**Background**

A small maker sells ready-to-fly models to flying clubs and schools through a catalogue. Its customers ask for a mini 250 FPV quadcopter: a four-rotor racing aircraft that the pilot flies by the picture from a camera on board. Beginners crash often, and clubs repair aircraft themselves.

**Goals**

- Carry a recording camera of 100 g and give it a picture free of rotor vibration.
- Carry a forward-looking board camera, 32 mm square, with M2 holes 26 to 28 mm apart.
- Lift at full throttle at least twice the flying weight without the recording camera.
- Hover for 0.13 h (just under 8 minutes) on one charge without the recording camera.
- Let a club replace one broken arm or propeller at its own bench, without soldering.
- Warn the pilot by sound before the battery is flat, and stop the motors if the radio link is lost.

**Constraints**

- Volume: 3,000 a year.
- Class rules: 250 mm between diagonally opposite motors; propellers of 5 inches (127 mm) at most.
- Flying mass: 550 g at most, with battery and without the recording camera.
- Case: with propellers and recording camera off and the battery connected, it fits a space of 260 x 220 x 130 mm.
- Ground: it stands on its own on a flat floor, with at least 5 mm under everything that hangs from it.
- Battery: the clubs' three-cell lithium polymer pack, 11.1 V, 1.5 Ah, 35C, 90 x 35 x 25 mm, 125 g, with an XT60 plug that a pilot can pull by hand.
- Radio: a six-channel 2.4 GHz receiver, 40 x 21 x 7.4 mm.
- Environment: outdoors in dry weather, up to 35 °C.
- Price: about 160 USD in the catalogue, with battery and without transmitter and cameras. Parts and labour may cost 80 USD.

# The design

**What flight and landing ask**

1. *Load cases.* Twice the 550 g limit is 1,100 g, or 275 g per rotor. I size the structure for 3 N at each motor. For a hard landing I take 10 N on one foot, nearly twice the weight with camera.

**Four discs round a long body**

2. *Rotor places.* I use 125 mm propellers, close to the class limit. Motors on a square would stand 88 mm from the centreline, so the discs would reach in to 26 mm and pass the edges of the decks by only 3 mm. I put the motors 198 mm apart across and 152.5 mm along. The discs then stay 36.5 mm from the centreline, outside the decks' 33 mm, and pass each other with 27.5 mm to spare.

3. *Separate arms.* A frame routed as one plate saves bolts, but one crash scraps it all. Four equal arms are clamped between two equal deck plates by four M3 bolts each. Folding arms would add joints, and the rigid frame already fits the case.

4. *Frame material.* The price decides for phenolic laminate. Carbon-epoxy sheet is much stiffer, but costs far more over thirteen pieces. The arm is 3 mm thick. Through its outer bolt holes the stress is 3 N x 78 mm / (15.2 x 3²/6 mm³) = 10 MPa, about a tenth of the laminate's bending strength. A 10 N landing, 46.7 mm out, gives 20 MPa, a fifth. The weaker point is stiffness: the motor end bends about 1 mm at full thrust. All other plates are 1.5 mm.

**Turning 11.1 V into lift**

5. *Direct drive.* Geared brushed motors are cheap, but brushes and gears wear. I choose brushless outrunners of 2,280 rpm/V: 25,300 rpm unloaded at 11.1 V. I estimate 300 g of lift per propeller at 7.5 A. The torque constant is 60/(2π x 2,280) = 4.2 mN m/A, so the propeller takes 0.031 N m; the motor gives about 0.034 N m at 8 A and 0.05 N m at the controller's 12 A. Four controllers at 12 A draw 48 A; the pack gives 1.5 x 35 = 52 A.

6. *Path of the lift.* The propeller is clamped on the rotor cap by an M5 nut. Lift runs through cap, shaft, clip and shim into the lower bearing, whose flange bears up against the motor base. Clockwise rotors have left-hand threads, so that drag tightens every nut.

**Standing clear of the ground**

7. *Legs.* Controllers, ties and wires reach 17 mm below the arms' undersides. Legs 25 mm high leave 8 mm; 20 mm would leave 3 mm and fail. Each leg is a flat V, snapped into notches in the arm and glued. A push of 10 N along the arm gives about 60 MPa in its flanks and presses the arm's notches with about 77 MPa, so whether the leg breaks first is to be tested; if not, the notches must be deeper and the leg must reach further into them.

**Two cameras and a battery**

8. *Height of the bay.* Spacer, flight controller, pin header, plugs and the loops of their leads need 33.3 mm. Posts of 35 mm hold the top plate above them.

9. *Camera mounts.* The board camera's plate has tabs in the upper deck and the top plate, and shoulders 0.1 mm taller than the posts, so the post screws clamp it. Its slots cover pitches of 26 to 28 mm. The recording camera rides on a tray on four hollow silicone dampers; bolted to the deck, it would take the rotors' shake directly.

10. *Balance.* The camera sits 50.5 mm ahead of the centre, so the pack lies behind it, 19 mm aft. Together they shift the balance by (100 x 50.5 - 125 x 19)/578 = 4.6 mm, which the front motors carry. The pack's 3 mm foam pad clears the 1.65 mm screw heads below it, unless the strap squeezes it by 1.35 mm; then it must be firmer.

**Current, heat and stopping**

11. *Belly wiring.* One power board under the lower deck feeds four controllers, stacked in pairs under nose and tail. Controllers on the arms would get the propellers' wash, but would be exposed in a crash. Here each needs a gap pad and an aluminium spreader. I estimate a rise of 42 K at 8 A, or 77 °C on a 35 °C day. The left motors' controllers have their spreaders against the deck and run hotter; by how much must be worked out.

12. *Insulator.* The deck has windows and holes behind the power board. A polycarbonate sheet covers them over the whole board, so that a screw dropped there doesn't land on the joints, and gives the foam pad a whole surface.

13. *Isolation.* The XT60 socket hangs on a free lead above the tail, where both halves can be gripped. There is no switch, which saves cost and mass. But a short can set leads or pack alight before anyone reaches the plug, so the red lead has a 40 A blade fuse, 2 mm below the socket. Full throttle draws 4 x 7.5 = 30 A, which would leave a 30 A fuse no margin; 48 A is 1.2 times the rating, which a blade fuse bears in short bursts. With an estimated 40 mΩ in pack and leads, a dead short draws 11.1/0.04 = 280 A, seven times the rating, and blows it within a second. A separate alarm sounds from 10.5 V down; a cut-off in each controller could drop one corner first.

**Making 3,000 a year**

- Decks, arms, legs, top plate, camera plate and tray: routed from sheet, with no dies. Inside corners need the cutter's radius, or a relief where a square tab enters.
- Posts, motor bases, rotor caps and nuts: turned from aluminium 6061-T6; bases and caps are also milled.
- Rotor rings: turned from mild steel. Shafts: stainless steel 420, turned, hardened and ground.
- Propellers: 6,000 of each hand repay two injection moulds. PA6-GF30, with 1° of draft on the hub and blade edges 0.5 mm thick.
- Dampers: moulded silicone. Foam pads and insulator: die-cut. Spreaders: blanked.
- Power boards, controllers and flight controllers: FR4 boards.
- Bought: wound stators, magnets, bearings, clips, screws, receiver, alarm, fuse, battery, plugs, strap and ties.

**Assembly and repair**

1. Press bearings into the bases and bond on the stators. Join cap, shaft, ring and magnets; insert each rotor, pick its shim for 0.1 to 0.2 mm of play and fit the clip.
2. Screw posts and spacers to the upper deck. Their screw heads fit the 3 mm gap between the decks.
3. Clamp the arms, glue in the legs, screw on the motors.
4. Solder and sleeve the controllers. Solder the power board's leads before it is stuck down. Splice the motor leads and tie them.
5. Fit flight controller, receiver and camera plate, then the top plate with its dampers, the tray with its pad, the fuse and the battery socket.
6. Check the turning senses, then fit propellers and battery.

To change an arm, cut its tie, break off the leg, push the lead splices aside, and undo four motor screws and four bolts. At the rear, cut the receiver's tie and lift it first: it stands within 1 mm of two locknuts. The leads stay soldered; the new leg is pushed up round them. A blown fuse, though, takes a soldering iron to replace.

**Check against the brief**

- Recording camera, 100 g: it has its place, but the strap to hold it isn't in the model yet; the dampers' hold and freedom from vibration are to be tested. The dampers' buttons stand 1.3 mm above the tray, so the camera lies on a 3 mm foam pad between them.
- Board camera: met, 26 to 28 mm, and 32 mm in a 35 mm bay; the top plate comes off to fit it, and its screws need flat pan heads, under 1.75 mm, to clear the posts.
- Lift: to be tested; estimated 1,200 g against 478 g, or 2.5 times.
- Hover: to be tested; 16.7 Wh x 0.8 / 100 W = 0.13 h, with no reserve; above 102 W the aircraft must lose mass.
- Repair: met; the arm also needs a leg, ties, thread lock and epoxy.
- Alarm: fitted; hearing it in flight is to be tested, and if the rotors drown it, it needs a louder buzzer. Stop on loss of signal: to be tested.
- Class: met, 250 mm and 125 mm of 127 mm.
- Mass: estimated 478 g; to be weighed.
- Case: met, about 232 x 191 x 112 mm in 260 x 220 x 130 mm.
- Ground: met, 8 mm against 5 mm.
- Battery, plug and receiver: met; the 90 x 35 x 25 mm pack and 40 x 21 x 7.4 mm receiver fit, and both XT60 halves can be gripped.
- 35 °C: to be tested.
- Volume: the processes suit it; line time to be tested.
- Price: not costed; the sum against 80 USD must precede release. Phenolic laminate, one deck plate used twice and one arm for all corners serve it.

Weak spots: an arm with its motor rings at roughly 50 Hz, which the rotors pass on spin-up and the control gains must respect. The legs, and perhaps the arms' notches, break in rough landings. The fuse doesn't stop a short on the battery's side of it, and the alarm's thin leads can burn before it blows. Those leads need a fuse of their own, not in the model yet; one in the packs is to be asked of the buyer.

design.py (build123d, millimetres) builds the pieces and their assembly, and ends with product, the parts list, where each made piece names the folder of its shop programs. Its other words: bodies: what moves as one, the first standing still; joins: how the copies of a body hold; joints: a tree, each at 0 in the pose drawn; cables: drawn only; order: each copy with the way it comes from, and how far; show: about six seconds of the product at work; yearly: how many are made in a year; spec: the ratings, loads, sizes and flows of such a product; drives: what moves each axis; tools: tool points with their payload; balances: it walks, flies, swims or balances; tolerances: datums, sizes and fits that matter, by piece. Part 1 of 2:

FILE: design.py
from math import atan2, cos, degrees, pi, radians, sin, sqrt, tan

from build123d import *


# ---------------------------------------------------------------- frame
DIAGONAL, DIAGONAL_ANGLE = 250, 52.4
MOTOR_X, MOTOR_Y = DIAGONAL / 2 * cos(radians(DIAGONAL_ANGLE)), DIAGONAL / 2 * sin(radians(DIAGONAL_ANGLE))
SWEEP = 19.5  # of the arms, from the cross direction
LAMINATE = "phenolic laminate"
PLATE_T, ARM_T = 1.5, 3
LEG_DROP, POST_L, DAMPER_GAP = 25, 35, 7.5  # 75 high in all
ARM_Z = LEG_DROP
LOWER_Z, CENTRE_Z = ARM_Z - PLATE_T, ARM_Z + ARM_T
BAY_Z = CENTRE_Z + PLATE_T
TOP_Z = BAY_Z + POST_L
ROOF_Z = TOP_Z + PLATE_T
TRAY_Z = ROOF_Z + DAMPER_GAP
M3_HOLE, CORNER_R, WINDOW_R = 3.2, 3, 1.5
QUADRANTS = [(1, 1), (-1, -1), (1, -1), (-1, 1)]

# rotor: name, side along x, side along y, angle of the blades, sense from above (+1 anticlockwise)
ROTORS = [("front left", 1, 1, -21, -1), ("rear right", -1, -1, -21, -1), ("front right", 1, -1, 23, 1), ("rear left", -1, 1, 18, 1)]

# arm, from the motor axis; x points outward
ARM_NECK, ARM_SHOULDER = (-12, 8.2), (-83, 11)
ARM_OUTLINE = [(16, 6.5), (8.7, 12.3), (-8, 13.2), ARM_NECK, ARM_SHOULDER, (-92, 8.5), (-98, 3.5)]
ARM_RADII = [2, 2, 1.5, 7, 20, 10, 4]
ROOT_X, ROOT_PITCH = -83, (10, 12)
PAD_BORE, PAD_HOLE = 6.5, 3
MOTOR_PCD, PAD_SLOT_PCD, PAD_CROSS_PCD = 12, 19, 15
M2_HOLE, PAD_WIDE_PCD = 2.2, 16  # the slots narrow to an M2 hole under the screw heads
SPARE_HOLES = (-23.3, -30.3)
LEG_X, ARM_TIE_X = -31.3, -60
NOTCH_W, NOTCH_Y = 1.6, 6.8  # in both edges, under the leg

# leg, from the floor
LEG_W, LEG_TOP, LEG_KNEE, LEG_FOOT_R = 28, 31.5, 23, 3
LEG_FLANK, LEG_LEDGE_Y, LEG_LEDGE_Z = 3.6, 5.7, 20
LEG_JAW_Y, LEG_HOOK_Y, LEG_PLAY, RELIEF_R = 7.8, 6.6, 0.05, 0.55

# lower and centre plate
DECK_OUTLINE = [(91, 0), (87, 22.6), (68, 24.3), (43.5, 33.5), (28, 24.7)]
POSTS = [(80, 15.5), (29.5, 17)]
FC_PITCH = 30.5  # standard flight controller pattern
DECK_WINDOW, DECK_SIDE_SLOT = (18, 28), (19, 16)
WIRE_WINDOW_X, WIRE_WINDOW = 28, (18, 9.5)
END_WINDOW_X, END_WINDOW = 62.5, (15, 9)
SLOT_Y, SLOT_W, SLOT_L, END_SLOT_L = 10.4, 2.4, 20, 16
CAMERA_X, TAB_Y, TAB_W, TAB_SLOT, TAB_BONE = 75, 9.5, 9.7, (1.6, 9.8), 3.4

# top plate, camera plate, tray and dampers
TOP_OUTLINE = [(89, 0), (86, 19.3), (37, 23.5)]
TOP_WINDOW_X, TOP_WINDOW = 24, (10, 22)
TOP_EYES = [(50.5, 30), (0, 30), (-54.5, 35)]  # place and length of the waisted windows
EYE_W, EYE_WAIST, EYE_LOBE = 9.4, 5, 5.6
STRAP_SLOTS, STRAP_SLOT_Y, STRAP_SLOT_L = (0, -54.5), 13, 28
AERIAL_X, AERIAL_HOLE = -83, 6.5  # SMA bulkhead, 1/4-36
DAMPER_X, DAMPER_PITCH = 50.5, (28, 22)
DAMPER_NECK, DAMPER_FLANGE, DAMPER_BALL, DAMPER_WALL, DAMPER_LIP = 6, 8, 10, 1.2, 1.3
CAMERA_PLATE_W, CAMERA_WINDOW, CAMERA_PITCH, CAMERA_HOLE = 39, (29, 17, 25), 27, M2_HOLE  # 32 mm board camera
CAMERA_NIP = 0.1  # the plate's shoulders stand higher than the posts
TRAY_OUTLINE = [(37.5, 0), (34.5, 18), (-20.5, 18)]
TRAY_WINDOWS = [(-1, 28, 9), (25.5, 14, 9)]
CAMERA_PAD_X, CAMERA_PAD = 8.5, (54, 13, 3)  # between the dampers' buttons, and higher than they are
POST_D, POST_THREAD, POST_DRILL = 5, 6.5, 8.5

# ---------------------------------------------------------------- motor 1806, 12 slots, 14 poles; heights from the arm
MOTOR_D, MOTOR_L, SHAFT_D = 23, 26.7, 2
BASE_T, TUBE_D, SEAT_D = 3.2, 7, 8.6
BASE_VENT_R, BASE_VENT_W, BASE_VENT_SPAN = 8.3, 3.2, 36
LEAD_NOTCH_L, LEAD_NOTCH_W, LEAD_NOTCH_X, LEAD_Z = 8.2, 5.6, -5, 2.2
STATOR_D, STATOR_H, STATOR_Z, TEETH = 18, 6, 5.7, 12
YOKE_D, TOOTH_W, SHOE_T, SLOT_MOUTH, END_TURN = 9.6, 1.6, 0.8, 1.1, 1.3
TUBE_TOP = STATOR_Z + STATOR_H
BEARING_D, BEARING_W, BEARING_FLANGE, BEARING_LIP, RACE_D = 5, 2.5, 6.2, 0.6, 3.1  # MF52ZZ
BEARING_BORE = BEARING_D - 0.01  # a light press
BALL_D, BALL_ROW = 1, (1.75, BEARING_W / 2 - BEARING_LIP)
SHIM_D, SHIM_T, CLIP_T, CLIP_GROOVE, GROOVE_W = 3, 0.3, 0.4, 1.5, 0.5  # DIN 6799 clip
END_PLAY = 0.15  # the shim is picked from 0.2, 0.3 and 0.4 to leave 0.1 to 0.2
SHIM_Z = -BEARING_LIP - END_PLAY - SHIM_T
GROOVE_Z = SHIM_Z - CLIP_T
SHAFT_END, SHAFT_STEP, SHAFT_NOSE, SHAFT_PRESS, SHAFT_SLIP = -2.4, 12.5, (0.3, 1), 0.02, 0.01
AIR_GAP, POLES, MAGNET_H, MAGNET_W, GLUE = 0.25, 14, 7, 3.3, 0.02
RING_BORE, RING_H, PRESS = 21, 10, 0.03  # at its tightest, with H6 on h6
CAP_Z = TUBE_TOP + BEARING_LIP
RING_TOP, CAP_RIM, CAP_CROWN, PROP_Z = 14.1, 14.6, 15.3, 15.7
CAP_ROOM_D, CAP_ROOM_Z, CAP_SEAT_D = 18.6, 13.6, 10
CAP_VENTS, CAP_VENT_R, CAP_VENT_W, CAP_VENT_SPAN = 5, 7.3, 3.2, 26
CAP_BORE, CAP_DRILL, CAP_BORE_DEPTH, CAP_REAM_DEPTH, CAP_BOSS_D = 2, 1.85, 5, 4.5, 3.6
SHAFT_TOP = CAP_Z + CAP_BORE_DEPTH
FINGER_H, FINGER_GAP = 1.2, MAGNET_W + 0.1
STUD_D, STUD_PITCH, STUD_RELIEF, RELIEF_Z, RELIEF_W, STUD_FILLET = 5, 0.8, 3.9, 19.2, 1.5, 0.5  # M5
NUT_AF, NUT_HEX, NUT_H, NUT_NOSE_D, NUT_TIP_D, NUT_THREAD, NUT_DRILL = 8, 4.5, 13, 7.6, 2.4, 7.3, 8.7

# ---------------------------------------------------------------- propeller 5 x 3
PROP_D = 125
HUB_D, HUB_H, HUB_BORE, BLADE_Z, BLADE_LAND, DRAFT = 12, 5, 5.1, 2.7, 0.5, 1  # on the M5 stud
# radius, leading edge, trailing edge
BLADE = [(3.5, 4.0, -4.0, 1.8, 2.6, 0.0), (9.5, 6.9, -5.7, 4.2, 2.3, 0.2), (15.5, 8.0, -6.0, 5.3, 1.9, 0.4), (21.5, 8.5, -5.7, 5.6, 1.7, 0.6),
         (27.5, 8.8, -5.3, 5.4, 1.5, 0.7), (33.5, 8.9, -4.9, 4.8, 1.4, 0.7), (39.5, 8.6, -4.6, 4.0, 1.3, 0.6), (45.5, 7.8, -4.2, 3.2, 1.2, 0.5),
         (51.5, 6.6, -3.9, 2.5, 1.1, 0.4), (57.5, 5.0, -3.5, 1.8, 1.0, 0.3), (63.5, 3.0, -3.2, 1.2, 0.9, 0.2)]
BLADE_TIP = [(57.5, 5.8), (61, 3.2), (PROP_D / 2, -0.6), (61.8, -2.7), (59.8, -4)]

# ---------------------------------------------------------------- electrics
BOARD_T, TAPE_T = 1.6, 1
PDB_W, PDB_R, PDB_HOLE, PDB_PITCHES, PDB_BORE = 50, 3, 3, (44.5, 34.5), 15
PDB_PAD, PDB_PAD_HOLE, PDB_PAD_OUT, PDB_PAD_PITCH = 5.8, 2.5, 21.4, 7.6
PDB_PLUS, PDB_MINUS, PDB_LEAD_HOLE = (13, 0), (13.5, -11.5), 3
INSULATOR_T, PDB_TAPE_W, PDB_TAPE_T, PDB_TAPE_NOTCH = 0.5, 35, 2, (9, 4.5)
PDB_Z = LOWER_Z - INSULATOR_T - PDB_TAPE_T - BOARD_T  # its open face
ESC_X, ESC_L, ESC_W, ESC_T, ESC_R = 65, 28, 19, 1.2, 1
ESC_PAD_X, ESC_PHASE_Y, ESC_SUPPLY_Y, ESC_WIRE_HOLE = 12, 5.6, 7.3, 1.3
ESC_SIGNAL_PADS, ESC_SIGNAL_HOLE = [(-12.7, -5.05), (-11.4, -4), (-12.7, -2.95)], 0.7  # throttle, 5 V, ground
ELCAP_D, ELCAP_L, ELCAP_PITCH, ELCAP_HOLE = 6.3, 11, 2.5, 0.8
SPREADER, SPREADER_R, GAP_PAD_L = (19, 16, 0.6), 1, 12
SLEEVE_WALL, SLEEVE_H, SLEEVE_R, SLEEVE_END_R = 0.4, 6.4, 1.5, 2.4
GAP_PAD_T = (SLEEVE_H - ESC_T) / 2 - SPREADER[2]
# inside of the shrunk sleeve at its two ends: place along the board, width, height, corner radius
SLEEVE_TAIL = [(-ESC_L / 2, ESC_W, SLEEVE_H, SLEEVE_R), (-16, 18.8, SLEEVE_H, 1.8), (-20, 17.2, SLEEVE_H, SLEEVE_END_R), (-24.5, 15, SLEEVE_H, SLEEVE_END_R)]
SLEEVE_NOSE = [(ESC_L / 2 - 1, ESC_W, SLEEVE_H, SLEEVE_R), (14.5, 18.4, 6.1, 1.7), (17, 14.6, 5, 1.8), (20.5, 12, 4.2, 1.8)]
PACK_T = SLEEVE_H + 2 * SLEEVE_WALL
PACK_Z = LOWER_Z - PACK_T  # where the two sleeves meet
TIE_W, TIE_T, TIE_HEAD, TIE_TAIL, TIE_RIB = 3, 1, (4, 4.6, 4.4), 1.5, (0.6, 0.2)
PACK_TIE_X, BUNDLE_TIES = 67.5, (-13, 5, 25.5)
BUNDLE_Y, BUNDLE_W, BUNDLE_H, LEADS_Y = -2, 15, 9, 2
PHASE_D, SUPPLY_D, SIGNAL_D, BATTERY_WIRE_D, RIBBON_D = 1.6, 2, 1.2, 3.4, 0.9
SPLICE_AT, SPLICE_PITCH, SPLICE_D, SPLICE_L = (60, 25, 20.4), 2.5, 2.3, 7  # under the arm roots
# flight controller, receiver, battery alarm, battery and their plugs
FC_W, FC_R, SPACER_L, SPACER_AF = 36, 2.5, 8, 5.5
FC_Z = BAY_Z + SPACER_L
PIN_PITCH, PIN_W, PIN_HOLE, HEADER_X, HEADER_H, PIN_L, OUTPUTS = 2.54, 0.64, 1, 13.5, 2.5, 6, 6  # 0.1 inch servo pins
PLUG_L, CONTACT_GRIP = 14, 0.04
USB_Y, USB_PEGS = -12.6, 4.4  # USB mini-B
SOCKET_X, SOCKET_Y, SOCKET, RX_PLUG = -17.5, 5.5, (4.2, 10, 2.9), (5, 8.6, 1.9)  # JST SH, 8 ways
RX_X, RX, RX_PINS_X, RX_WELL, RX_TIE_X, CHANNELS = -60, (40, 21, 7.4), 14.5, 4, -62, 6
RX_Z = BAY_Z + TAPE_T
ALARM_X, ALARM, BUZZER = 46.5, (18, 16, 2.5), (12, 7.5)
BATTERY_X, BATTERY, BATTERY_R, BATTERY_PAD = -19, (90, 35, 25), 3, (80, 24, 3)
BATTERY_Z = ROOF_Z + BATTERY_PAD[2]
STRAP_X, STRAP_W, STRAP_T = -14, 20, 1.2
XT60, XT60_NOSE, XT60_PITCH, XT60_CUP = (16, 15.6, 8), 7.5, 7.2, 4  # XT60
FUSE, FUSE_LEAD_Y, FUSE_X = (20, 19.4, 5.9), 3.3, 20  # blade fuse in its sleeve; its place is from the socket's middle, along the red lead
PIGTAIL_Y, PIGTAIL_TIE_X, XT60_X, XT60_Z, XT60_LEAN = -8.3, -65, -87, 83, 20
BALANCE_PLUG, BALANCE_AT = (7.5, 12.4, 4), (-72, 0)  # JST XH, 4 ways


# ================================================================ helpers
def mirrored(quarter):
    """A whole outline from its quarter, which starts on +x."""
    half = quarter + [(-x, y) for x, y in reversed(quarter)]
    return half + [(x, -y) for x, y in reversed(half) if y]


def both_sides(half):
    """A whole outline from its half at +y."""
    return half + [(x, -y) for x, y in reversed(half) if y]


def both_sides_y(half):
    """A whole (y, z) outline from its half at +y, which is listed from the top down."""
    return half[::-1] + [(-y, z) for y, z in half]


def near(shapes, x, y):
    return min(shapes, key=lambda s: (s.center() - Vector(x, y)).length)


def four(x, y):
    return [(i * x, j * y) for i, j in QUADRANTS]


def drill_point(d):
    return d / 2 / tan(radians(59))


def arm_half_width(x):
    (x0, y0), (x1, y1) = ARM_NECK, ARM_SHOULDER
    return y0 + (y1 - y0) * (x - x0) / (x1 - x0)


def arm_place(i, j):
    heading = degrees(atan2(j * cos(radians(SWEEP)), i * sin(radians(SWEEP))))
    return Location((i * MOTOR_X, j * MOTOR_Y, ARM_Z), (0, 0, heading))


def on(place, *point):
    return tuple((place * Pos(*point)).position)


ROOT_HOLES = [(ROOT_X + x, y) for x, y in four(ROOT_PITCH[0] / 2, ROOT_PITCH[1] / 2)]
ARM_BOLTS = [on(arm_place(i, j), x, y)[:2] for i, j in QUADRANTS for x, y in ROOT_HOLES]
POST_PLACES = [p for x, y in POSTS for p in four(x, y)]
FC_HOLES = four(FC_PITCH / 2, FC_PITCH / 2)
DAMPER_HOLES = four(DAMPER_PITCH[0] / 2, DAMPER_PITCH[1] / 2)
MOTOR_HOLES = [(MOTOR_PCD / 2 * cos(radians(a)), MOTOR_PCD / 2 * sin(radians(a))) for a in (45, 135, 225, 315)]
PDB_PADS = [p for k in (-1.5, -0.5, 0.5, 1.5) for s in (1, -1) for p in ((s * PDB_PAD_OUT, k * PDB_PAD_PITCH), (k * PDB_PAD_PITCH, s * PDB_PAD_OUT))]
HEADER_PINS = [(row * PIN_PITCH, (k - (OUTPUTS - 1) / 2) * PIN_PITCH) for k in range(OUTPUTS) for row in (-1, 0, 1)]


def tab_slots():
    """The four slots for the camera plate's tabs, with a relief across each end."""
    with BuildSketch() as slots:
        with Locations(*four(CAMERA_X, TAB_Y)):
            Rectangle(TAB_SLOT[0], TAB_SLOT[1] - TAB_SLOT[0])
            with GridLocations(0, TAB_SLOT[1] - TAB_SLOT[0], 1, 2):
                SlotOverall(TAB_BONE, TAB_SLOT[0])
    return slots.sketch


def kidney(radius, width, span):
    """A curved slot about the origin, centred on +x."""
    with BuildSketch() as slot:
        with BuildLine(mode=Mode.PRIVATE) as path:
            CenterArc((0, 0), radius, -span / 2, span)
        SlotArc(path.edges()[0], width)
    return slot.sketch


# ================================================================ frame
def make_deck_plate():
    with BuildPart() as plate:
        with BuildSketch() as sketch:
            Polygon(*mirrored(DECK_OUTLINE), align=None)
            fillet(sketch.vertices(), CORNER_R)
            RectangleRounded(*DECK_WINDOW, WINDOW_R, mode=Mode.SUBTRACT)
            with GridLocations(0, 2 * DECK_SIDE_SLOT[0], 1, 2):
                SlotOverall(DECK_SIDE_SLOT[1], SLOT_W, mode=Mode.SUBTRACT)
            for x, window, slot in ((WIRE_WINDOW_X, WIRE_WINDOW, SLOT_L), (END_WINDOW_X, END_WINDOW, END_SLOT_L)):
                with GridLocations(2 * x, 0, 2, 1):
                    RectangleRounded(*window, WINDOW_R, mode=Mode.SUBTRACT)
                with Locations(*four(x, SLOT_Y)):
                    SlotOverall(slot, SLOT_W, mode=Mode.SUBTRACT)
            add(tab_slots(), mode=Mode.SUBTRACT)
        extrude(amount=PLATE_T)
        with Locations(*ARM_BOLTS, *POST_PLACES, *FC_HOLES, (CAMERA_X, 0), (-CAMERA_X, 0)):
            Hole(M3_HOLE / 2)
    return plate.part


def make_arm():
    with BuildPart() as arm:
        with BuildSketch() as sketch:
            Polygon(*both_sides(ARM_OUTLINE), align=None)
            for (x, y), radius in zip(ARM_OUTLINE, ARM_RADII):
                fillet([near(sketch.vertices(), x, y), near(sketch.vertices(), x, -y)], radius)
            with PolarLocations((MOTOR_PCD + PAD_SLOT_PCD) / 4, 4, 45):
                SlotCenterToCenter((PAD_SLOT_PCD - MOTOR_PCD) / 2, M2_HOLE, mode=Mode.SUBTRACT)
            with PolarLocations((PAD_WIDE_PCD + PAD_SLOT_PCD) / 4, 4, 45):
                SlotCenterToCenter((PAD_SLOT_PCD - PAD_WIDE_PCD) / 2, PAD_HOLE, mode=Mode.SUBTRACT)
            with Locations(*[(LEG_X, s * LEG_W / 2) for s in (1, -1)]):
                SlotOverall(LEG_W - 2 * NOTCH_Y, NOTCH_W, rotation=90, mode=Mode.SUBTRACT)
        extrude(amount=ARM_T)
        Hole(PAD_BORE / 2)
        with GridLocations(PAD_SLOT_PCD, 0, 2, 1):
            Hole(PAD_HOLE / 2)
        with GridLocations(0, PAD_CROSS_PCD, 1, 2):
            Hole(PAD_HOLE / 2)
        with Locations(*[(x, 0) for x in SPARE_HOLES]):
            Hole(PAD_HOLE / 2)
        with Locations(*ROOT_HOLES):
            Hole(M3_HOLE / 2)
    return arm.part


def make_leg():
    """A V that is pushed up into the arm's notches: its flanks spring 0.7 apart, its hooks snap over the arm, and epoxy fills the play.
    The notches take a sideways knock on the foot. x runs up from the floor."""
    slot_top, flank = LEG_DROP + ARM_T + LEG_PLAY, atan2(LEG_W / 2 - LEG_FOOT_R, LEG_KNEE - LEG_FOOT_R)
    apex = LEG_FOOT_R - LEG_FOOT_R / sin(flank)
    knee, crotch = apex + LEG_W / 2 / tan(flank), apex + LEG_FLANK / sin(flank)
    half = [(apex, 0), (knee, LEG_W / 2), (LEG_TOP, LEG_W / 2), (LEG_TOP, LEG_JAW_Y), (slot_top + 0.4, LEG_HOOK_Y), (slot_top, LEG_HOOK_Y), (slot_top, LEG_JAW_Y), (LEG_DROP, LEG_JAW_Y),
            (LEG_DROP, LEG_LEDGE_Y), (LEG_DROP - PLATE_T, LEG_LEDGE_Y), (LEG_LEDGE_Z, (LEG_LEDGE_Z - crotch) * tan(flank)), (crotch, 0)]
    with BuildPart() as leg:
        with BuildSketch() as sketch:
            Polygon(*half, *[(x, -y) for x, y in reversed(half[1:-1])], align=None)
            for k, radius in ((0, LEG_FOOT_R), (1, 6), (2, CORNER_R), (6, RELIEF_R), (7, RELIEF_R), (10, CORNER_R), (11, WINDOW_R)):
                fillet({near(sketch.vertices(), half[k][0], s * half[k][1]) for s in (1, -1)}, radius)
        extrude(amount=PLATE_T)
    return leg.part


def waisted_window(length):
    """A lightening window with a lobe at each end."""
    tip, lobe, wide, narrow = length / 2 + 0.5, length / 2 - EYE_LOBE, EYE_W / 2 + 0.7, EYE_WAIST / 2 - 0.7
    with BuildSketch() as window:
        Polygon(*both_sides([(tip, 0), (lobe, wide), (0, narrow), (-lobe, wide), (-tip, 0)]), align=None)
        tips = [v for v in window.vertices() if abs(v.Y) < 0.1]
        waist = [v for v in window.vertices() if abs(v.X) < 0.1]
        lobes = [v for v in window.vertices() if abs(v.Y) > EYE_W / 2]
        for corners, radius in ((tips, WINDOW_R), (waist, 14), (lobes, 5)):
            fillet([near(window.vertices(), v.X, v.Y) for v in corners], radius)
    return window.sketch


def make_top_plate():
    with BuildPart() as plate:
        with BuildSketch() as sketch:
            Polygon(*mirrored(TOP_OUTLINE), align=None)
            fillet(sketch.vertices(), CORNER_R)
            with GridLocations(2 * TOP_WINDOW_X, 0, 2, 1):
                RectangleRounded(*TOP_WINDOW, WINDOW_R, mode=Mode.SUBTRACT)
            for x, length in TOP_EYES:
                add(Pos(x, 0) * waisted_window(length), mode=Mode.SUBTRACT)
            with Locations(*[(x, s * STRAP_SLOT_Y) for x in STRAP_SLOTS for s in (1, -1)]):
                SlotOverall(STRAP_SLOT_L, SLOT_W, mode=Mode.SUBTRACT)
            with Locations(*[(DAMPER_X, s * DAMPER_PITCH[1] / 2) for s in (1, -1)]):
                SlotOverall(DAMPER_PITCH[0] / 2, SLOT_W, mode=Mode.SUBTRACT)
            add(tab_slots(), mode=Mode.SUBTRACT)
        extrude(amount=PLATE_T)
        with Locations(*POST_PLACES):
            Hole(M3_HOLE / 2)
        with Locations(*[(DAMPER_X + x, y) for x, y in DAMPER_HOLES]):
            Hole(DAMPER_NECK / 2)
        with Locations((AERIAL_X, 0)):
            Hole(AERIAL_HOLE / 2)
    return plate.part


def make_camera_plate():
    """Its tabs stand in the slots of centre and top plate, and the post screws draw both plates on to its shoulders.
    The owner's camera is screwed to it with pan heads before it goes in."""
    wide, side, high = CAMERA_WINDOW
    with BuildPart() as plate:
        with BuildSketch() as sketch:
            RectangleRounded(CAMERA_PLATE_W, POST_L + CAMERA_NIP, WINDOW_R)
            with GridLocations(2 * TAB_Y, 0, 2, 1):
                RectangleRounded(TAB_W, POST_L + 2 * PLATE_T - 0.2, 0.4)
            with Locations(*[p for s in (1, -1) for p in four(TAB_Y + s * (TAB_W / 2 + RELIEF_R), (POST_L + CAMERA_NIP) / 2)]):
                Circle(RELIEF_R, mode=Mode.SUBTRACT)
            with BuildSketch(mode=Mode.SUBTRACT) as window:
                Polygon((wide / 2, side / 2), (0, high / 2), (-wide / 2, side / 2), (-wide / 2, -side / 2), (0, -high / 2), (wide / 2, -side / 2), align=None)
                fillet(window.vertices(), WINDOW_R)
            with PolarLocations(CAMERA_PITCH / sqrt(2), 4, 45):
                SlotCenterToCenter(1.4, CAMERA_HOLE, mode=Mode.SUBTRACT)
        extrude(amount=PLATE_T)
    return plate.part


def make_camera_tray():
    with BuildPart() as tray:
        with BuildSketch() as sketch:
            Polygon(*both_sides(TRAY_OUTLINE), align=None)
            fillet(sketch.vertices(), CORNER_R)
            for x, length, width in TRAY_WINDOWS:
                with Locations((x, 0)):
                    RectangleRounded(length, width, WINDOW_R, mode=Mode.SUBTRACT)
                    with GridLocations(0, DAMPER_PITCH[1], 1, 2):
                        SlotOverall(DAMPER_PITCH[0] / 2, SLOT_W, mode=Mode.SUBTRACT)
        extrude(amount=PLATE_T)
        with Locations(*DAMPER_HOLES):
            Hole(DAMPER_NECK / 2)
    return tray.part


def make_damper():
    """A hollow rubber ball with a button at each end."""
    seat, neck, flange = DAMPER_GAP / 2, DAMPER_NECK / 2, DAMPER_FLANGE / 2
    lip, end, bore = seat + PLATE_T, seat + PLATE_T + DAMPER_LIP, neck - DAMPER_WALL
    with BuildPart() as damper:
        with BuildSketch(Plane.XZ):
            with BuildLine():
                for s in (1, -1):
                    Polyline([(r, s * z) for r, z in ((flange, seat), (neck, seat), (neck, lip), (flange, lip), (flange, lip + 0.5), (neck, end), (bore, end), (bore, seat - DAMPER_WALL))])
                ThreePointArc((flange, seat), (DAMPER_BALL / 2, 0), (flange, -seat))
                ThreePointArc((bore, seat - DAMPER_WALL), (neck, 0), (bore, DAMPER_WALL - seat))
            make_face()
        revolve(axis=Axis.Z)
    return damper.part


def make_post():
    with BuildPart() as post:
        with BuildSketch(Plane.XZ):
            end = [(0, POST_DRILL + drill_point(2.5)), (1.25, POST_DRILL), (1.25, POST_THREAD), (1.5, POST_THREAD), (1.5, 0), (POST_D / 2 - 0.2, 0), (POST_D / 2, 0.2)]
            Polygon(*end, *[(r, POST_L - z) for r, z in reversed(end)], align=None)
        revolve(axis=Axis.Z)
    return post.part


# ================================================================ motor
def make_motor_base():
    with BuildPart() as base:
        with BuildSketch(Plane.XZ):
            bore, rim, tube = BEARING_BORE / 2, MOTOR_D / 2, TUBE_D / 2 - GLUE
            Polygon((bore, 0.2), (bore + 0.2, 0), (rim - 0.5, 0), (rim, 0.5), (rim, BASE_T), (SEAT_D / 2, BASE_T), (SEAT_D / 2, STATOR_Z), (tube, STATOR_Z),
                    (tube, TUBE_TOP - 0.3), (tube - 0.3, TUBE_TOP), (bore + 0.2, TUBE_TOP), (bore, TUBE_TOP - 0.2), align=None)
        revolve(axis=Axis.Z)
        with BuildSketch():
            with PolarLocations(0, 4):
                add(kidney(BASE_VENT_R, BASE_VENT_W, BASE_VENT_SPAN))
            with Locations(*MOTOR_HOLES):
                Circle(1)
            with Locations((LEAD_NOTCH_X - LEAD_NOTCH_L / 2, 0)):
                RectangleRounded(LEAD_NOTCH_L, LEAD_NOTCH_W, BASE_VENT_W / 2)
        extrude(amount=BASE_T, mode=Mode.SUBTRACT)
    return base.part


def make_stator_core():
    """The coated stack of laminations, as one solid."""
    with BuildPart() as core:
        with BuildSketch():
            Circle(STATOR_D / 2)
            Circle(STATOR_D / 2 - SHOE_T, mode=Mode.SUBTRACT)
            with PolarLocations(STATOR_D / 2, TEETH, 180 / TEETH):
                Rectangle(4 * SHOE_T, SLOT_MOUTH, mode=Mode.SUBTRACT)
            with PolarLocations(0, TEETH):
                Rectangle(STATOR_D / 2 - SHOE_T / 2, TOOTH_W, align=(Align.MIN, Align.CENTER))
            Circle(YOKE_D / 2)
            Circle(TUBE_D / 2, mode=Mode.SUBTRACT)
        extrude(amount=STATOR_H)
    return core.part


def make_winding():
    """Twelve coils and the cross-overs under them."""
    inner, outer = YOKE_D / 2 + 0.1, STATOR_D / 2 - SHOE_T - 0.35
    with BuildPart(mode=Mode.PRIVATE) as coil:
        for r in (inner, outer):
            width = 2 * r * tan(pi / TEETH) - 0.2
            with BuildSketch(Plane.YZ.offset(r)):
                with Locations((0, STATOR_H / 2)):
                    RectangleRounded(width, STATOR_H + 2 * END_TURN, 1.1)
        loft()
        Box(STATOR_D, TOOTH_W, STATOR_H, align=(Align.MIN, Align.CENTER, Align.MIN), mode=Mode.SUBTRACT)
    with BuildPart() as winding:
        with BuildSketch(Plane.XY.offset(-END_TURN - 0.3)):
            Circle(inner + 1.2)
            Circle(inner + 0.2, mode=Mode.SUBTRACT)
        extrude(amount=0.9)
        with PolarLocations(0, TEETH):
            add(coil.part)
    return winding.part


def make_bearing_outer_ring():
    """With its flange, which lies below z = 0, its shields, and the row of balls as one ring"""
    with BuildPart() as ring:
        with BuildSketch(Plane.XZ):
            bore, top, race = RACE_D / 2 + 0.03, BEARING_W - BEARING_LIP, BEARING_D / 2 - 0.4
            Polygon((bore, 0.1 - BEARING_LIP), (race, 0.1 - BEARING_LIP), (race, -BEARING_LIP), (BEARING_FLANGE / 2, -BEARING_LIP), (BEARING_FLANGE / 2, 0), (BEARING_D / 2, 0),
                    (BEARING_D / 2, top), (race, top), (race, top - 0.1), (bore, top - 0.1), align=None)
            with Locations(BALL_ROW):
                Circle(BALL_D / 2)
        revolve(axis=Axis.Z)
    return ring.part


def make_bearing_inner_ring():
    with BuildPart() as ring:
        with BuildSketch(Plane.XZ):
            with Locations((SHAFT_D / 2, -BEARING_LIP)):
                Rectangle((RACE_D - SHAFT_D) / 2, BEARING_W, align=Align.MIN)
            with Locations(BALL_ROW):
                Circle(BALL_D / 2 + 0.02, mode=Mode.SUBTRACT)
        revolve(axis=Axis.Z)
    return ring.part


def make_shaft():
    """Slides through the bearings, and is pressed into the cap until its nose meets the bore's flat bottom."""
    with BuildPart() as shaft:
        with BuildSketch(Plane.XZ):
            r, seat, (taper, nose) = (SHAFT_D - SHAFT_SLIP) / 2, (SHAFT_D + SHAFT_PRESS) / 2, SHAFT_NOSE
            Polygon((0, SHAFT_END), (r - 0.15, SHAFT_END), (r, SHAFT_END + 0.15), (r, GROOVE_Z), (CLIP_GROOVE / 2, GROOVE_Z), (CLIP_GROOVE / 2, GROOVE_Z + GROOVE_W),
                    (r, GROOVE_Z + GROOVE_W), (r, SHAFT_STEP), (seat, SHAFT_STEP), (seat, SHAFT_TOP - nose), (seat - taper, SHAFT_TOP), (0, SHAFT_TOP), align=None)
        revolve(axis=Axis.Z)
    return shaft.part


def make_shim():
    with BuildPart() as shim:
        with BuildSketch():
            Circle(SHIM_D / 2)
            Circle(SHAFT_D / 2 + 0.02, mode=Mode.SUBTRACT)
        extrude(amount=SHIM_T)
    return shim.part


def make_clip():
    with BuildPart() as clip:
        with BuildSketch():
            Circle(2)
            Circle(CLIP_GROOVE / 2, mode=Mode.SUBTRACT)
            Polygon((0, -0.64), (1, -0.64), (2.2, -1), (2.2, 1), (1, 0.64), (0, 0.64), align=None, mode=Mode.SUBTRACT)
        extrude(amount=CLIP_T)
    return clip.part


def make_rotor_ring():
    with BuildPart() as ring:
        with BuildSketch():
            Circle(MOTOR_D / 2)
            Circle(RING_BORE / 2, mode=Mode.SUBTRACT)
        extrude(amount=RING_H)
        chamfer(ring.edges().filter_by(GeomType.CIRCLE), 0.2)
    return ring.part


def make_magnet():
    with BuildPart() as magnet:
        with BuildSketch():
            Circle(RING_BORE / 2 - GLUE)
            Circle(STATOR_D / 2 + AIR_GAP, mode=Mode.SUBTRACT)
            Rectangle(RING_BORE, MAGNET_W, align=(Align.MIN, Align.CENTER), mode=Mode.INTERSECT)
        extrude(amount=MAGNET_H)
    return magnet.part


def make_rotor_cap():
    """The bell's cap with the propeller stud, which is solid from well below its relief; fingers on the spigot space the magnets.
    Right-hand and left-hand caps differ only in their thread."""
    spigot, stud, rim, tips, reamed = (RING_BORE + PRESS) / 2, STUD_D / 2, MOTOR_D / 2, CAP_Z - FINGER_H, CAP_Z + CAP_REAM_DEPTH
    with BuildPart() as cap:
        with BuildSketch(Plane.XZ) as section:
            Polygon((0, SHAFT_TOP), (CAP_DRILL / 2, SHAFT_TOP), (CAP_DRILL / 2, reamed), (CAP_BORE / 2, reamed), (CAP_BORE / 2, CAP_Z), (CAP_BOSS_D / 2, CAP_Z), (CAP_BOSS_D / 2, CAP_ROOM_Z),
                    (CAP_ROOM_D / 2, CAP_ROOM_Z), (CAP_ROOM_D / 2, tips), (spigot - 0.3, tips), (spigot, tips + 0.3), (spigot, RING_TOP), (rim, RING_TOP), (rim, CAP_RIM),
                    (CAP_SEAT_D / 2 + 0.4, CAP_CROWN), (CAP_SEAT_D / 2, PROP_Z), (stud, PROP_Z), (stud, RELIEF_Z), (STUD_RELIEF / 2, RELIEF_Z), (STUD_RELIEF / 2, RELIEF_Z + RELIEF_W),
                    (stud, RELIEF_Z + RELIEF_W), (stud, MOTOR_L - 0.5), (stud - 0.5, MOTOR_L), (0, MOTOR_L), align=None)
            fillet([near(section.vertices(), STUD_RELIEF / 2, z) for z in (RELIEF_Z, RELIEF_Z + RELIEF_W)], STUD_FILLET)
        revolve(axis=Axis.Z)
        with BuildSketch(Plane.XY.offset(CAP_Z)):
            with PolarLocations(spigot, POLES):
                Rectangle(RING_BORE - STATOR_D + 1, FINGER_GAP)
        extrude(amount=-FINGER_H, mode=Mode.SUBTRACT)
        with BuildSketch(Plane.XY.offset(CAP_Z)):
            with PolarLocations(0, CAP_VENTS):
                add(kidney(CAP_VENT_R, CAP_VENT_W, CAP_VENT_SPAN))
        extrude(amount=PROP_Z - CAP_Z, mode=Mode.SUBTRACT)
    return cap.part


def make_propeller_nut():
    """A blind spinner nut from hexagon bar, M5 right-hand or left-hand, tightened to 1.2 N m."""
    core = STUD_D - STUD_PITCH
    with BuildPart() as nut:
        with BuildSketch():
            RegularPolygon(NUT_AF / 2, 6, major_radius=False)
        extrude(amount=NUT_H)
        with BuildSketch(Plane.XZ):
            with BuildLine():
                nose = Polyline((NUT_TIP_D / 2, NUT_H), (0, NUT_H), (0, NUT_DRILL + drill_point(core)), (core / 2, NUT_DRILL), (core / 2, NUT_THREAD), (STUD_D / 2, NUT_THREAD), (STUD_D / 2, 0),
                                (NUT_AF / 2 - 0.1, 0), (NUT_AF / 2 + 0.9, 0.6), (NUT_AF / 2 + 0.9, NUT_HEX - 0.6), (NUT_NOSE_D / 2, NUT_HEX), (NUT_NOSE_D / 2, NUT_HEX + 1))
                TangentArc(nose @ 1, nose @ 0, tangent=(0, 1))
            make_face()
        revolve(axis=Axis.Z, mode=Mode.INTERSECT)
    return nut.part


# ================================================================ propeller
def blade_points(row, side):
    """The aerofoil at one radius, from leading to trailing edge: side 1 is its back, -1 its face, 0 the camber line."""
    r, lead, trail, rise, thick, camber = row
    points = []
    for s in (0, 0.04, 0.15, 0.33, 0.55, 0.78, 1):
        half = BLADE_LAND / 2 + (thick - BLADE_LAND) / 2 * s ** 0.65 * (1 - s) / 0.33
        points.append((r, lead + (trail - lead) * s, BLADE_Z + rise * (0.5 - s) + 4 * camber * s * (1 - s) + side * half))
    return points


def make_propeller_ccw():
    with BuildPart(mode=Mode.PRIVATE) as blade:
        for row in BLADE:
            back, face = ([p[1:] for p in blade_points(row, side)] for side in (1, -1))
            with BuildSketch(Plane.YZ.offset(row[0])):
                with BuildLine():
                    Spline(back)
                    Line(back[-1], face[-1])
                    Spline(face[::-1])
                    Line(face[0], back[0])
                make_face()
        loft()
        with BuildSketch():
            with BuildLine():
                Spline(BLADE_TIP)
                Polyline(BLADE_TIP[-1], (PROP_D, BLADE_TIP[-1][1]), (PROP_D, BLADE_TIP[0][1]), BLADE_TIP[0])
            make_face()
        extrude(amount=2 * HUB_H, both=True, mode=Mode.SUBTRACT)
    with BuildPart() as propeller:
        with BuildSketch(Plane.XZ):
            lean = tan(radians(DRAFT))
            Polygon((0, 0), (HUB_D / 2 - BLADE_Z * lean, 0), (HUB_D / 2, BLADE_Z), (HUB_D / 2 - (HUB_H - BLADE_Z) * lean, HUB_H), (0, HUB_H), align=None)
        revolve(axis=Axis.Z)
        with PolarLocations(0, 2):
            add(blade.part)
        Hole(HUB_BORE / 2)
    return propeller.part


def make_propeller_cw():
    with BuildPart() as propeller:
        add(make_propeller_ccw())
        mirror(about=Plane.XZ, mode=Mode.REPLACE)
    return propeller.part


# ================================================================ boards and pads
def make_power_board():
    """Its open face is up here, and down in the aircraft."""
    with BuildPart() as board:
        with BuildSketch():
            RectangleRounded(PDB_W, PDB_W, PDB_R)
        extrude(amount=BOARD_T)
        Hole(PDB_BORE / 2)
        with Locations(*[p for pitch in PDB_PITCHES for p in four(pitch / 2, pitch / 2)]):
            Hole(PDB_HOLE / 2)
        with Locations(*PDB_PADS):
            Hole(PDB_PAD_HOLE / 2)
        with Locations(*[(x, -y) for x, y in (PDB_PLUS, PDB_MINUS)]):
            Hole(PDB_LEAD_HOLE / 2)
    return board.part


def make_speed_controller():
    with BuildPart() as board:
        with BuildSketch():
            RectangleRounded(ESC_L, ESC_W, ESC_R)
        extrude(amount=ESC_T)
        with Locations(*[(ESC_PAD_X, k * ESC_PHASE_Y) for k in (-1, 0, 1)], *[(-ESC_PAD_X, s * ESC_SUPPLY_Y) for s in (1, -1)]):
            Hole(ESC_WIRE_HOLE / 2)
        with Locations(*[(-ESC_PAD_X, s * ELCAP_PITCH / 2) for s in (1, -1)]):
            Hole(ELCAP_HOLE / 2)
        with Locations(*ESC_SIGNAL_PADS):
            Hole(ESC_SIGNAL_HOLE / 2)
    return board.part


def make_flight_controller():
    with BuildPart() as board:
        with BuildSketch():
            RectangleRounded(FC_W, FC_W, FC_R)
        extrude(amount=BOARD_T)
        with Locations(*FC_HOLES):
            Hole(M3_HOLE / 2)
        with Locations(*[(HEADER_X + x, y) for x, y in HEADER_PINS]):
            Hole(PIN_HOLE / 2)
        with Locations((0, USB_Y)):
            with GridLocations(USB_PEGS, 0, 2, 1):
                Hole(PIN_HOLE / 2)
    return board.part


def flat_piece(length, width, thick, radius=CORNER_R):
    with BuildPart() as piece:
        with BuildSketch():
            RectangleRounded(length, width, radius)
        extrude(amount=thick)
    return piece.part


def make_insulator():
    return flat_piece(PDB_W, PDB_W, INSULATOR_T, PDB_R)


def board_pad_corners():
    edge, (x, y) = PDB_TAPE_W / 2, PDB_TAPE_NOTCH
    return [(edge, edge), (-edge, edge), (-edge, -edge), (x, -edge), (x, y), (edge, y)]


def make_board_pad():
    """Lies inside the edge pads and is notched round the battery lead's, so that every solder joint stands in free air."""
    with BuildPart() as pad:
        with BuildSketch() as sketch:
            Polygon(*board_pad_corners(), align=None)
            fillet(sketch.vertices(), CORNER_R)
        extrude(amount=PDB_TAPE_T)
    return pad.part


def make_receiver_pad():
    return flat_piece(RX[0] - 4, RX[1] - 3, TAPE_T)


def make_alarm_pad():
    return flat_piece(ALARM[0] - 2, ALARM[1] - 2, TAPE_T)


def make_battery_pad():
    return flat_piece(*BATTERY_PAD)


def make_camera_pad():
    return flat_piece(*CAMERA_PAD)


def make_heat_spreader():
    """Lies over transistors and regulator, between the solder joints, and the sleeve shrinks on to it."""
    return flat_piece(*SPREADER, SPREADER_R)


# ================================================================ bought parts
def make_capacitor():
    """Lies along -x beyond the board's end, its leads bent down into the board; z = 0 is the board's middle."""
    start, wire = -ESC_L / 2 - 0.3, 0.5
    with BuildPart() as capacitor:
        with BuildSketch(Plane.YZ.offset(start)):
            Circle(ELCAP_D / 2)
        extrude(amount=-ELCAP_L)
        fillet(capacitor.edges().filter_by(GeomType.CIRCLE), 0.5)
        for y in (ELCAP_PITCH / 2, -ELCAP_PITCH / 2):
            with Locations((start, y, ESC_T / 2 + wire / 2)):
                Box(-ESC_PAD_X - start + wire / 2, wire, wire, align=(Align.MIN, Align.CENTER, Align.CENTER))
            with Locations((-ESC_PAD_X, y, 0)):
                Cylinder(wire / 2, ESC_T)
    return capacitor.part


def make_gap_pad():
    """Tacky on both faces; the six transistors sink into it."""
    with BuildPart() as pad:
        Box(GAP_PAD_L, SPREADER[1], GAP_PAD_T, align=(Align.MAX, Align.CENTER, Align.MAX))
    return pad.part


def make_splice_sleeve():
    """Heat-shrink tube over the soldered joint of a motor's lead and its controller's."""
    bore, end = PHASE_D / 2, SPLICE_L / 2
    with BuildPart() as sleeve:
        with BuildSketch(Plane.XZ):
            half = [(bore, end), (bore + 0.2, end), (SPLICE_D / 2, end - 1)]
            Polygon(*half, *[(r, -z) for r, z in reversed(half)], align=None)
        revolve(axis=Axis.Z)
    return sleeve.part


def sleeve_body(grow):
    with BuildPart() as body:
        with BuildSketch(Plane.YZ.offset(SLEEVE_TAIL[0][0])):
            RectangleRounded(ESC_W + 2 * grow, SLEEVE_H + 2 * grow, SLEEVE_R + grow)
        extrude(amount=SLEEVE_NOSE[0][0] - SLEEVE_TAIL[0][0])
        for end in (SLEEVE_TAIL, SLEEVE_NOSE):
            for x, width, height, radius in end:
                with BuildSketch(Plane.YZ.offset(x)):
                    RectangleRounded(width + 2 * grow, height + 2 * grow, radius + grow)
            loft()
    return body.part


def make_sleeve():
    """Heat-shrink tube as it lies on board, capacitor and leads."""
    outside, inside = sleeve_body(SLEEVE_WALL), sleeve_body(0)
    with BuildPart() as sleeve:
        add(outside)
        add(inside, mode=Mode.SUBTRACT)
    return sleeve.part


def cable_tie(loop, radius, head):
    """A tie drawn tight, across x: loop is the (y, z) outline that it wraps at this radius, head the place of its lock on the -y side."""
    with BuildPart() as tie:
        # the band, less the channel between the ribs along its edges
        for inside, width, mode in ((radius, TIE_W, Mode.ADD), (radius + TIE_T - TIE_RIB[1], TIE_W - 2 * TIE_RIB[0], Mode.SUBTRACT)):
            with BuildSketch(Plane.YZ):
                Polygon(*loop, align=None)
                offset(amount=radius + TIE_T)
                with BuildSketch(mode=Mode.SUBTRACT):
                    Polygon(*loop, align=None)
                    if inside:
                        offset(amount=inside)
            extrude(amount=width / 2, both=True, mode=mode)
        with Locations((0, head[0] - TIE_T / 2, head[1])):
            Box(TIE_HEAD[1], TIE_HEAD[0], TIE_HEAD[2], align=(Align.CENTER, Align.MAX, Align.CENTER))
        fillet(tie.edges().filter_by(Axis.Z).group_by(Axis.Y)[0], 0.7)
        with Locations((0, head[0] - TIE_T / 2, head[1])):
            Box(TIE_W, TIE_HEAD[0] + TIE_TAIL, TIE_T, align=(Align.CENTER, Align.MAX, Align.CENTER))
    return tie.part


def make_arm_tie():
    half, leads = arm_half_width(ARM_TIE_X - TIE_W / 2), 1.5 * PHASE_D + 0.2
    return cable_tie([(half, 0), (half, ARM_T), (-half, ARM_T), (-half, 0), (LEADS_Y - leads, -PHASE_D - 0.2), (LEADS_Y + leads, -PHASE_D - 0.2)], 0, (-half, ARM_T / 2))


def make_pack_tie():
    """Round both controllers and their motor leads, through the lower plate's slots; z = 0 is the plate's underside."""
    side, bulge, round_ = ESC_W / 2 + SLEEVE_WALL, PHASE_D + 0.15, 1
    half = [(side - round_, PLATE_T - round_), (side - round_, -round_), (side + bulge - round_, -PACK_T + 1.5 * PHASE_D), (side + bulge - round_, -PACK_T - 1.5 * PHASE_D),
            (side - round_, -2 * PACK_T + SLEEVE_R), (side - SLEEVE_R, -2 * PACK_T + round_)]
    return cable_tie(both_sides_y(half), round_, (-side - bulge, -PACK_T))


def make_bundle_tie():
    y, z, round_ = BUNDLE_W / 2 - 0.8, BUNDLE_H - 0.8, 0.8
    return cable_tie([(y, -z), (y, -round_), (-y, -round_), (-y, -z)], round_, (-BUNDLE_W / 2, -BUNDLE_H / 2))


def make_receiver_tie():
    """Through the centre plate's slots; z = 0 is the plate's upper face."""
    side, slot, top = RX[1] / 2, SLOT_Y - SLOT_W / 2, TAPE_T + RX[2]
    return cable_tie(both_sides_y([(side, top), (side, TAPE_T), (slot, -PLATE_T)]), 0, (-side, top - TIE_HEAD[2] / 2))


def make_plug_tie():
    """The pigtail's strain relief: round both leads and the top plate's land between slot and window; z = 0 is the plate's underside."""
    slot, window, round_ = SLOT_W / 2 - STRAP_SLOT_Y, -EYE_W / 2, 1
    loop = [(slot, PLATE_T), (slot, round_ - BATTERY_WIRE_D), (slot + round_, -BATTERY_WIRE_D), (window - round_, -BATTERY_WIRE_D), (window, round_ - BATTERY_WIRE_D), (window, PLATE_T)]
    return cable_tie(loop, 0, (slot, -TIE_HEAD[2] / 2))


def make_battery():
    with BuildPart() as battery:
        Box(*BATTERY, align=(Align.CENTER, Align.CENTER, Align.MIN))
        fillet(battery.edges(), BATTERY_R)
    return battery.part


def make_strap():
    """Hook-and-loop strap round battery and top plate, with its lap on top; z = 0 is the plate's underside."""
    plate, top = TOP_OUTLINE[-1][1], BATTERY_Z - TOP_Z + BATTERY[2]
    shoulder = BATTERY[1] / 2 - BATTERY_R
    with BuildPart() as strap:
        with BuildSketch(Plane.YZ):
            with BuildSketch(mode=Mode.PRIVATE) as load:
                Polygon(*both_sides_y([(shoulder + 1.2, top), (shoulder + BATTERY_R, top - 1.8), (plate, PLATE_T), (plate, 0)]), align=None)
            offset(load.sketch, amount=STRAP_T, mode=Mode.ADD)
            with Locations((0, top + 1.5 * STRAP_T)):
                Rectangle(2 * shoulder, STRAP_T)
            add(load.sketch, mode=Mode.SUBTRACT)
        extrude(amount=STRAP_W / 2, both=True)
    return strap.part


def xt60_section(less):
    """The keyed outline of the XT60: minus lies at the two cut corners, toward -y, and plus at the square end."""
    y, z, key = XT60[1] / 2 - less, XT60[2] / 2 - less, 2.4 - less / 2
    return [(-y, z - key), (-y, -z + key), (key - y, -z), (y, -z), (y, z), (key - y, z)]


def make_battery_socket():
    """XT60 on the aircraft's free pigtail; its mouth faces -x."""
    with BuildPart() as socket:
        with BuildSketch(Plane.YZ):
            Polygon(*xt60_section(0), align=None)
        extrude(amount=XT60[0] / 2, both=True)
        with BuildSketch(Plane.YZ.offset(-XT60[0] / 2)):
            Polygon(*xt60_section(1), align=None)
        extrude(amount=XT60_NOSE, mode=Mode.SUBTRACT)
        with Locations(Plane.YZ.offset(XT60[0] / 2)):
            with GridLocations(XT60_PITCH, 0, 2, 1):
                Hole(BATTERY_WIRE_D / 2, XT60_CUP)
    return socket.part


def make_battery_plug():
    """XT60 on the battery's lead; its origin is at its shoulder."""
    with BuildPart() as plug:
        with BuildSketch(Plane.YZ):
            Polygon(*xt60_section(0), align=None)
        extrude(amount=-XT60[0] / 2)
        with BuildSketch(Plane.YZ):
            Polygon(*xt60_section(1 - CONTACT_GRIP / 2), align=None)
        extrude(amount=XT60_NOSE - 0.3)
        with Locations(Plane.YZ.offset(-XT60[0] / 2)):
            with GridLocations(XT60_PITCH, 0, 2, 1):
                Hole(BATTERY_WIRE_D / 2, XT60_CUP)
    return plug.part


def make_fuse():
    """Blade fuse in its shrunk sleeve: the leads, soldered to its blades, enter both ends along x, and its body lies toward +y."""
    with BuildPart() as fuse:
        with Locations((0, FUSE[1] / 2 - FUSE_LEAD_Y, 0)):
            Box(*FUSE)
        fillet(fuse.edges().filter_by(Axis.X), 1.5)
        for x in (FUSE[0] / 2, -FUSE[0] / 2):
            with Locations(Plane.YZ.offset(x)):
                Hole(BATTERY_WIRE_D / 2, XT60_CUP)
    return fuse.part


def make_balance_plug():
    with BuildPart() as plug:
        Box(*BALANCE_PLUG, align=(Align.CENTER, Align.CENTER, Align.MIN))
        with Locations((0, 0, BALANCE_PLUG[2])):
            with GridLocations(0, 7.5, 1, 2):
                Box(BALANCE_PLUG[0], 0.8, 0.7, align=(Align.CENTER, Align.CENTER, Align.MIN))
    return plug.part

def make_pin_header():
    with BuildPart() as header:
        Box(3 * PIN_PITCH, OUTPUTS * PIN_PITCH, HEADER_H, align=(Align.CENTER, Align.CENTER, Align.MIN))
        with BuildSketch(Plane.XY.offset(-3)):
            with Locations(*HEADER_PINS):
                Rectangle(PIN_W, PIN_W)
        extrude(amount=3 + HEADER_H + PIN_L)
    return header.part


def make_servo_plug():
    with BuildPart() as plug:
        Box(3 * PIN_PITCH, PIN_PITCH - 0.1, PLUG_L, align=(Align.CENTER, Align.CENTER, Align.MIN))
        chamfer(plug.edges().filter_by(Axis.Z).group_by(Axis.Y)[-1], 0.6)
        with BuildSketch():
            with GridLocations(PIN_PITCH, 0, 3, 1):
                Rectangle(PIN_W - CONTACT_GRIP, PIN_W - CONTACT_GRIP)
        extrude(amount=PIN_L + 0.5, mode=Mode.SUBTRACT)
    return plug.part


def make_receiver_socket():
    """On the flight controller's rear edge; its mouth is at x = 0 and faces -x."""
    with BuildPart() as socket:
        Box(*SOCKET, align=(Align.MIN, Align.CENTER, Align.MIN))
        with Locations((0, 0, SOCKET[2] / 2)):
            Box(RX_PLUG[0] - 2, *RX_PLUG[1:], align=(Align.MIN, Align.CENTER, Align.CENTER), mode=Mode.SUBTRACT)
    return socket.part


def make_receiver_plug():
    with BuildPart() as plug:
        Box(RX_PLUG[0] - 2, RX_PLUG[1] + CONTACT_GRIP, RX_PLUG[2], align=(Align.MIN, Align.CENTER, Align.CENTER))
        Box(2, SOCKET[1], SOCKET[2] - 0.2, align=(Align.MAX, Align.CENTER, Align.CENTER))
    return plug.part


def make_receiver():
    with BuildPart() as receiver:
        Box(*RX, align=(Align.CENTER, Align.CENTER, Align.MIN))
        fillet(receiver.edges().filter_by(Axis.Z), 1.5)
        with BuildSketch(Plane.XY.offset(RX[2] - RX_WELL)):
            with Locations((RX_PINS_X, 0)):
                Rectangle(3 * PIN_PITCH + 0.4, CHANNELS * PIN_PITCH + 0.4)
        extrude(amount=RX_WELL, mode=Mode.SUBTRACT)
        with BuildSketch(Plane.XY.offset(RX[2] - RX_WELL)):
            with Locations(*[(RX_PINS_X + x, y) for x, y in HEADER_PINS]):
                Rectangle(PIN_W, PIN_W)
        extrude(amount=PIN_L)
    return receiver.part


def make_battery_alarm():
    """A sleeved board with its buzzer."""
    with BuildPart() as alarm:
        Box(*ALARM, align=(Align.CENTER, Align.CENTER, Align.MIN))
        fillet(alarm.edges().filter_by(Axis.Z), 1.5)
        with BuildSketch(Plane.XY.offset(ALARM[2])):
            Circle(BUZZER[0] / 2)
        extrude(amount=BUZZER[1])
        with Locations((0, 0, ALARM[2] + BUZZER[1])):
            Hole(1, 2)
    return alarm.part


def make_spacer():
    with BuildPart() as spacer:
        with BuildSketch():
            RegularPolygon(SPACER_AF / 2, 6, major_radius=False)
            Circle(1.5, mode=Mode.SUBTRACT)
        extrude(amount=SPACER_L)
    return spacer.part


def button_screw(length):
    """ISO 7380, M3."""
    with BuildPart() as screw:
        with BuildSketch(Plane.XZ):
            with BuildLine():
                side = Polyline((1.2, 1.65), (0, 1.65), (0, -length), (1.15, -length), (1.5, 0.35 - length), (1.5, 0), (2.85, 0), (2.85, 0.25))
                RadiusArc(side @ 1, side @ 0, -3)
            make_face()
        revolve(axis=Axis.Z)
        with BuildSketch(Plane.XY.offset(1.65)):
            RegularPolygon(1, 6, major_radius=False)
        extrude(amount=-1.05, mode=Mode.SUBTRACT)
    return screw.part


def make_arm_bolt():
    return button_screw(12)


def make_post_screw():
    return button_screw(6)


def make_motor_screw():
    """ISO 4762, M2 x 6."""
    with BuildPart() as screw:
        Cylinder(1.9, 2, align=(Align.CENTER, Align.CENTER, Align.MIN))
        chamfer(screw.edges().sort_by(Axis.Z)[-1], 0.2)
        Cylinder(1, 6, align=(Align.CENTER, Align.CENTER, Align.MAX))
        with BuildSketch(Plane.XY.offset(2)):
            RegularPolygon(0.75, 6, major_radius=False)
        extrude(amount=-1.1, mode=Mode.SUBTRACT)
    return screw.part


def make_nylon_screw():
    """Pan head, M3 x 5."""
    with BuildPart() as screw:
        Cylinder(2.8, 2.4, align=(Align.CENTER, Align.CENTER, Align.MIN))
        fillet(screw.edges().sort_by(Axis.Z)[-1], 1.2)
        Cylinder(1.5, 5, align=(Align.CENTER, Align.CENTER, Align.MAX))
        with BuildSketch(Plane.XY.offset(2.4)):
            Rectangle(3, 0.7)
            Rectangle(0.7, 3)
        extrude(amount=-1.4, mode=Mode.SUBTRACT)
    return screw.part


def make_locknut():
    """ISO 10511, M3."""
    with BuildPart() as nut:
        with BuildSketch():
            RegularPolygon(2.75, 6, major_radius=False)
        extrude(amount=2.4)
        Cylinder(2.6, 4, align=(Align.CENTER, Align.CENTER, Align.MIN))
        fillet(nut.edges().sort_by(Axis.Z)[-1], 0.6)
        Hole(1.5)
    return nut.part


# ================================================================ places
FLIP = Rot(180, 0, 0)
ARMS = [arm_place(i, j) for _, i, j, _, _ in ROTORS]
MOTORS = [arm * Pos(0, 0, ARM_T) for arm in ARMS]
BELLS = [Location((i * MOTOR_X, j * MOTOR_Y, CENTRE_Z), (0, 0, angle)) for _, i, j, angle, _ in ROTORS]
BEARINGS = [motor * seat for motor in MOTORS for seat in (Pos(0, 0, 0), Pos(0, 0, TUBE_TOP) * FLIP)]
# middle of each controller's board: the left motors' lie with their heat spreaders against the plate, the right motors' under them with theirs to the open air
CONTROLLERS = [Location((i * ESC_X, 0, PACK_Z + j * PACK_T / 2), (0, 0, 90 - 90 * i)) * Rot(90 + 90 * j, 0, 0) for _, i, j, _, _ in ROTORS]
SPLICES = [Pos(i * (SPLICE_AT[0] + m * SPLICE_PITCH), j * SPLICE_AT[1], SPLICE_AT[2]) * Rot(90, 0, 0) for _, i, j, _, _ in ROTORS for m in (-1, 0, 1)]
# the XT60 stands free above the tail, where one hand takes the socket and the other the plug
XT60_PLACE = Location((XT60_X, PIGTAIL_Y, XT60_Z), (0, 90 + XT60_LEAN, 0))
FC_TOP = FC_Z + BOARD_T
PIN_ROWS = [y for x, y in HEADER_PINS if x == 0]
SERVO_PLUGS = [Pos(HEADER_X, y, FC_TOP + HEADER_H) for y in PIN_ROWS[:4]] + [Pos(RX_X + RX_PINS_X, y, RX_Z + RX[2] - RX_WELL) for y in PIN_ROWS]


# ================================================================ wiring
BLACK, RED, ORANGE, BROWN = "#141416 rubber", "#d8321e rubber", "#f2952c plastic", "#6e3322 plastic"


def lead(d, finish, *corners, widest=12):
    """A wire of diameter d along these corners, each rounded as widely as its legs allow, up to a radius of widest diameters."""
    points = [Vector(p) for p in corners]
    legs = [b - a for a, b in zip(points, points[1:])]
    ways = [leg.normalized() for leg in legs]
    turns = [0, *[tan(radians(a.get_angle(b)) / 2) + 1e-9 for a, b in zip(ways, ways[1:])], 0]
    fits = [leg.length / (a + b + 1e-9) for leg, a, b in zip(legs, turns, turns[1:])]
    marks = [(points[0], ways[0])]
    for k in range(1, len(legs)):
        back = min(fits[k - 1], fits[k], widest * d) * turns[k]
        marks += [(points[k] - ways[k - 1] * back, ways[k - 1]), (points[k] + ways[k] * back, ways[k])]
    marks.append((points[-1], ways[-1]))
    marks = [m for m, following in zip(marks, marks[1:]) if (m[0] - following[0]).length > 0.4] + marks[-1:]
    return {"d": d, "finish": finish, "through": [["frame", [round(v, 2) for v in p], [round(v, 3) for v in way]] for p, way in marks]}


def motor_leads(n):
    """From the winding round the arm's outer edge, through leg and tie to the splices, beside the pack and into its outer end.
    The anticlockwise motors have their two outer leads changed over."""
    _, i, j, _, _ = ROTORS[n]
    out, pitch, board = -i * j, PHASE_D + 0.1, PACK_Z + j * PACK_T / 2
    beside, on_board, leads = ESC_W / 2 + SLEEVE_WALL + PHASE_D / 2 + 0.05, board + j * (ESC_T + PHASE_D) / 2, []
    for m in (-1, 0, 1):
        wrap, level, pad, splice = -18.4 - 1.9 * m, PACK_Z + m * pitch, m * i * ESC_PHASE_Y, SPLICE_AT[0] + m * SPLICE_PITCH
        along_arm = [(-5.6, -m * pitch, ARM_T + STATOR_Z - END_TURN - 0.4), (-7.8, -m * pitch, ARM_T + LEAD_Z), (-13.2 - 0.7 * m, -m * pitch, ARM_T + LEAD_Z),
                     (wrap - 1.2, 10.4 + 0.1 * m, ARM_T + 1), (wrap - 5.4, 10.5 + 0.1 * m, -1), (LEG_X + 0.8, 1.9 + m * pitch, -1.2), (-45, LEADS_Y - 1 + m * pitch, -0.9),
                     (ARM_TIE_X - 4, LEADS_Y + 0.2 + m * pitch, -0.9)]
        along_pack = [*[(splice, SPLICE_AT[1] + k * SPLICE_L / 2, SPLICE_AT[2]) for k in (1.8, 1, -1, -1.55)], (60.8 + m, beside, level), (PACK_TIE_X - 0.4, beside, level), (79, beside, level),
                      (89.5, beside, level), (89.5, pad / 2 - 2.8 + 0.1 * abs(pad), board + 0.4 * j), (ESC_X + ESC_L / 2 + 2, pad, on_board), (ESC_X + ESC_PAD_X, pad, on_board)]
        leads.append(lead(PHASE_D, BLACK, *[on(ARMS[n], x, out * y, z) for x, y, z in along_arm], *[(i * x, j * y, z) for x, y, z in along_pack]))
    return leads
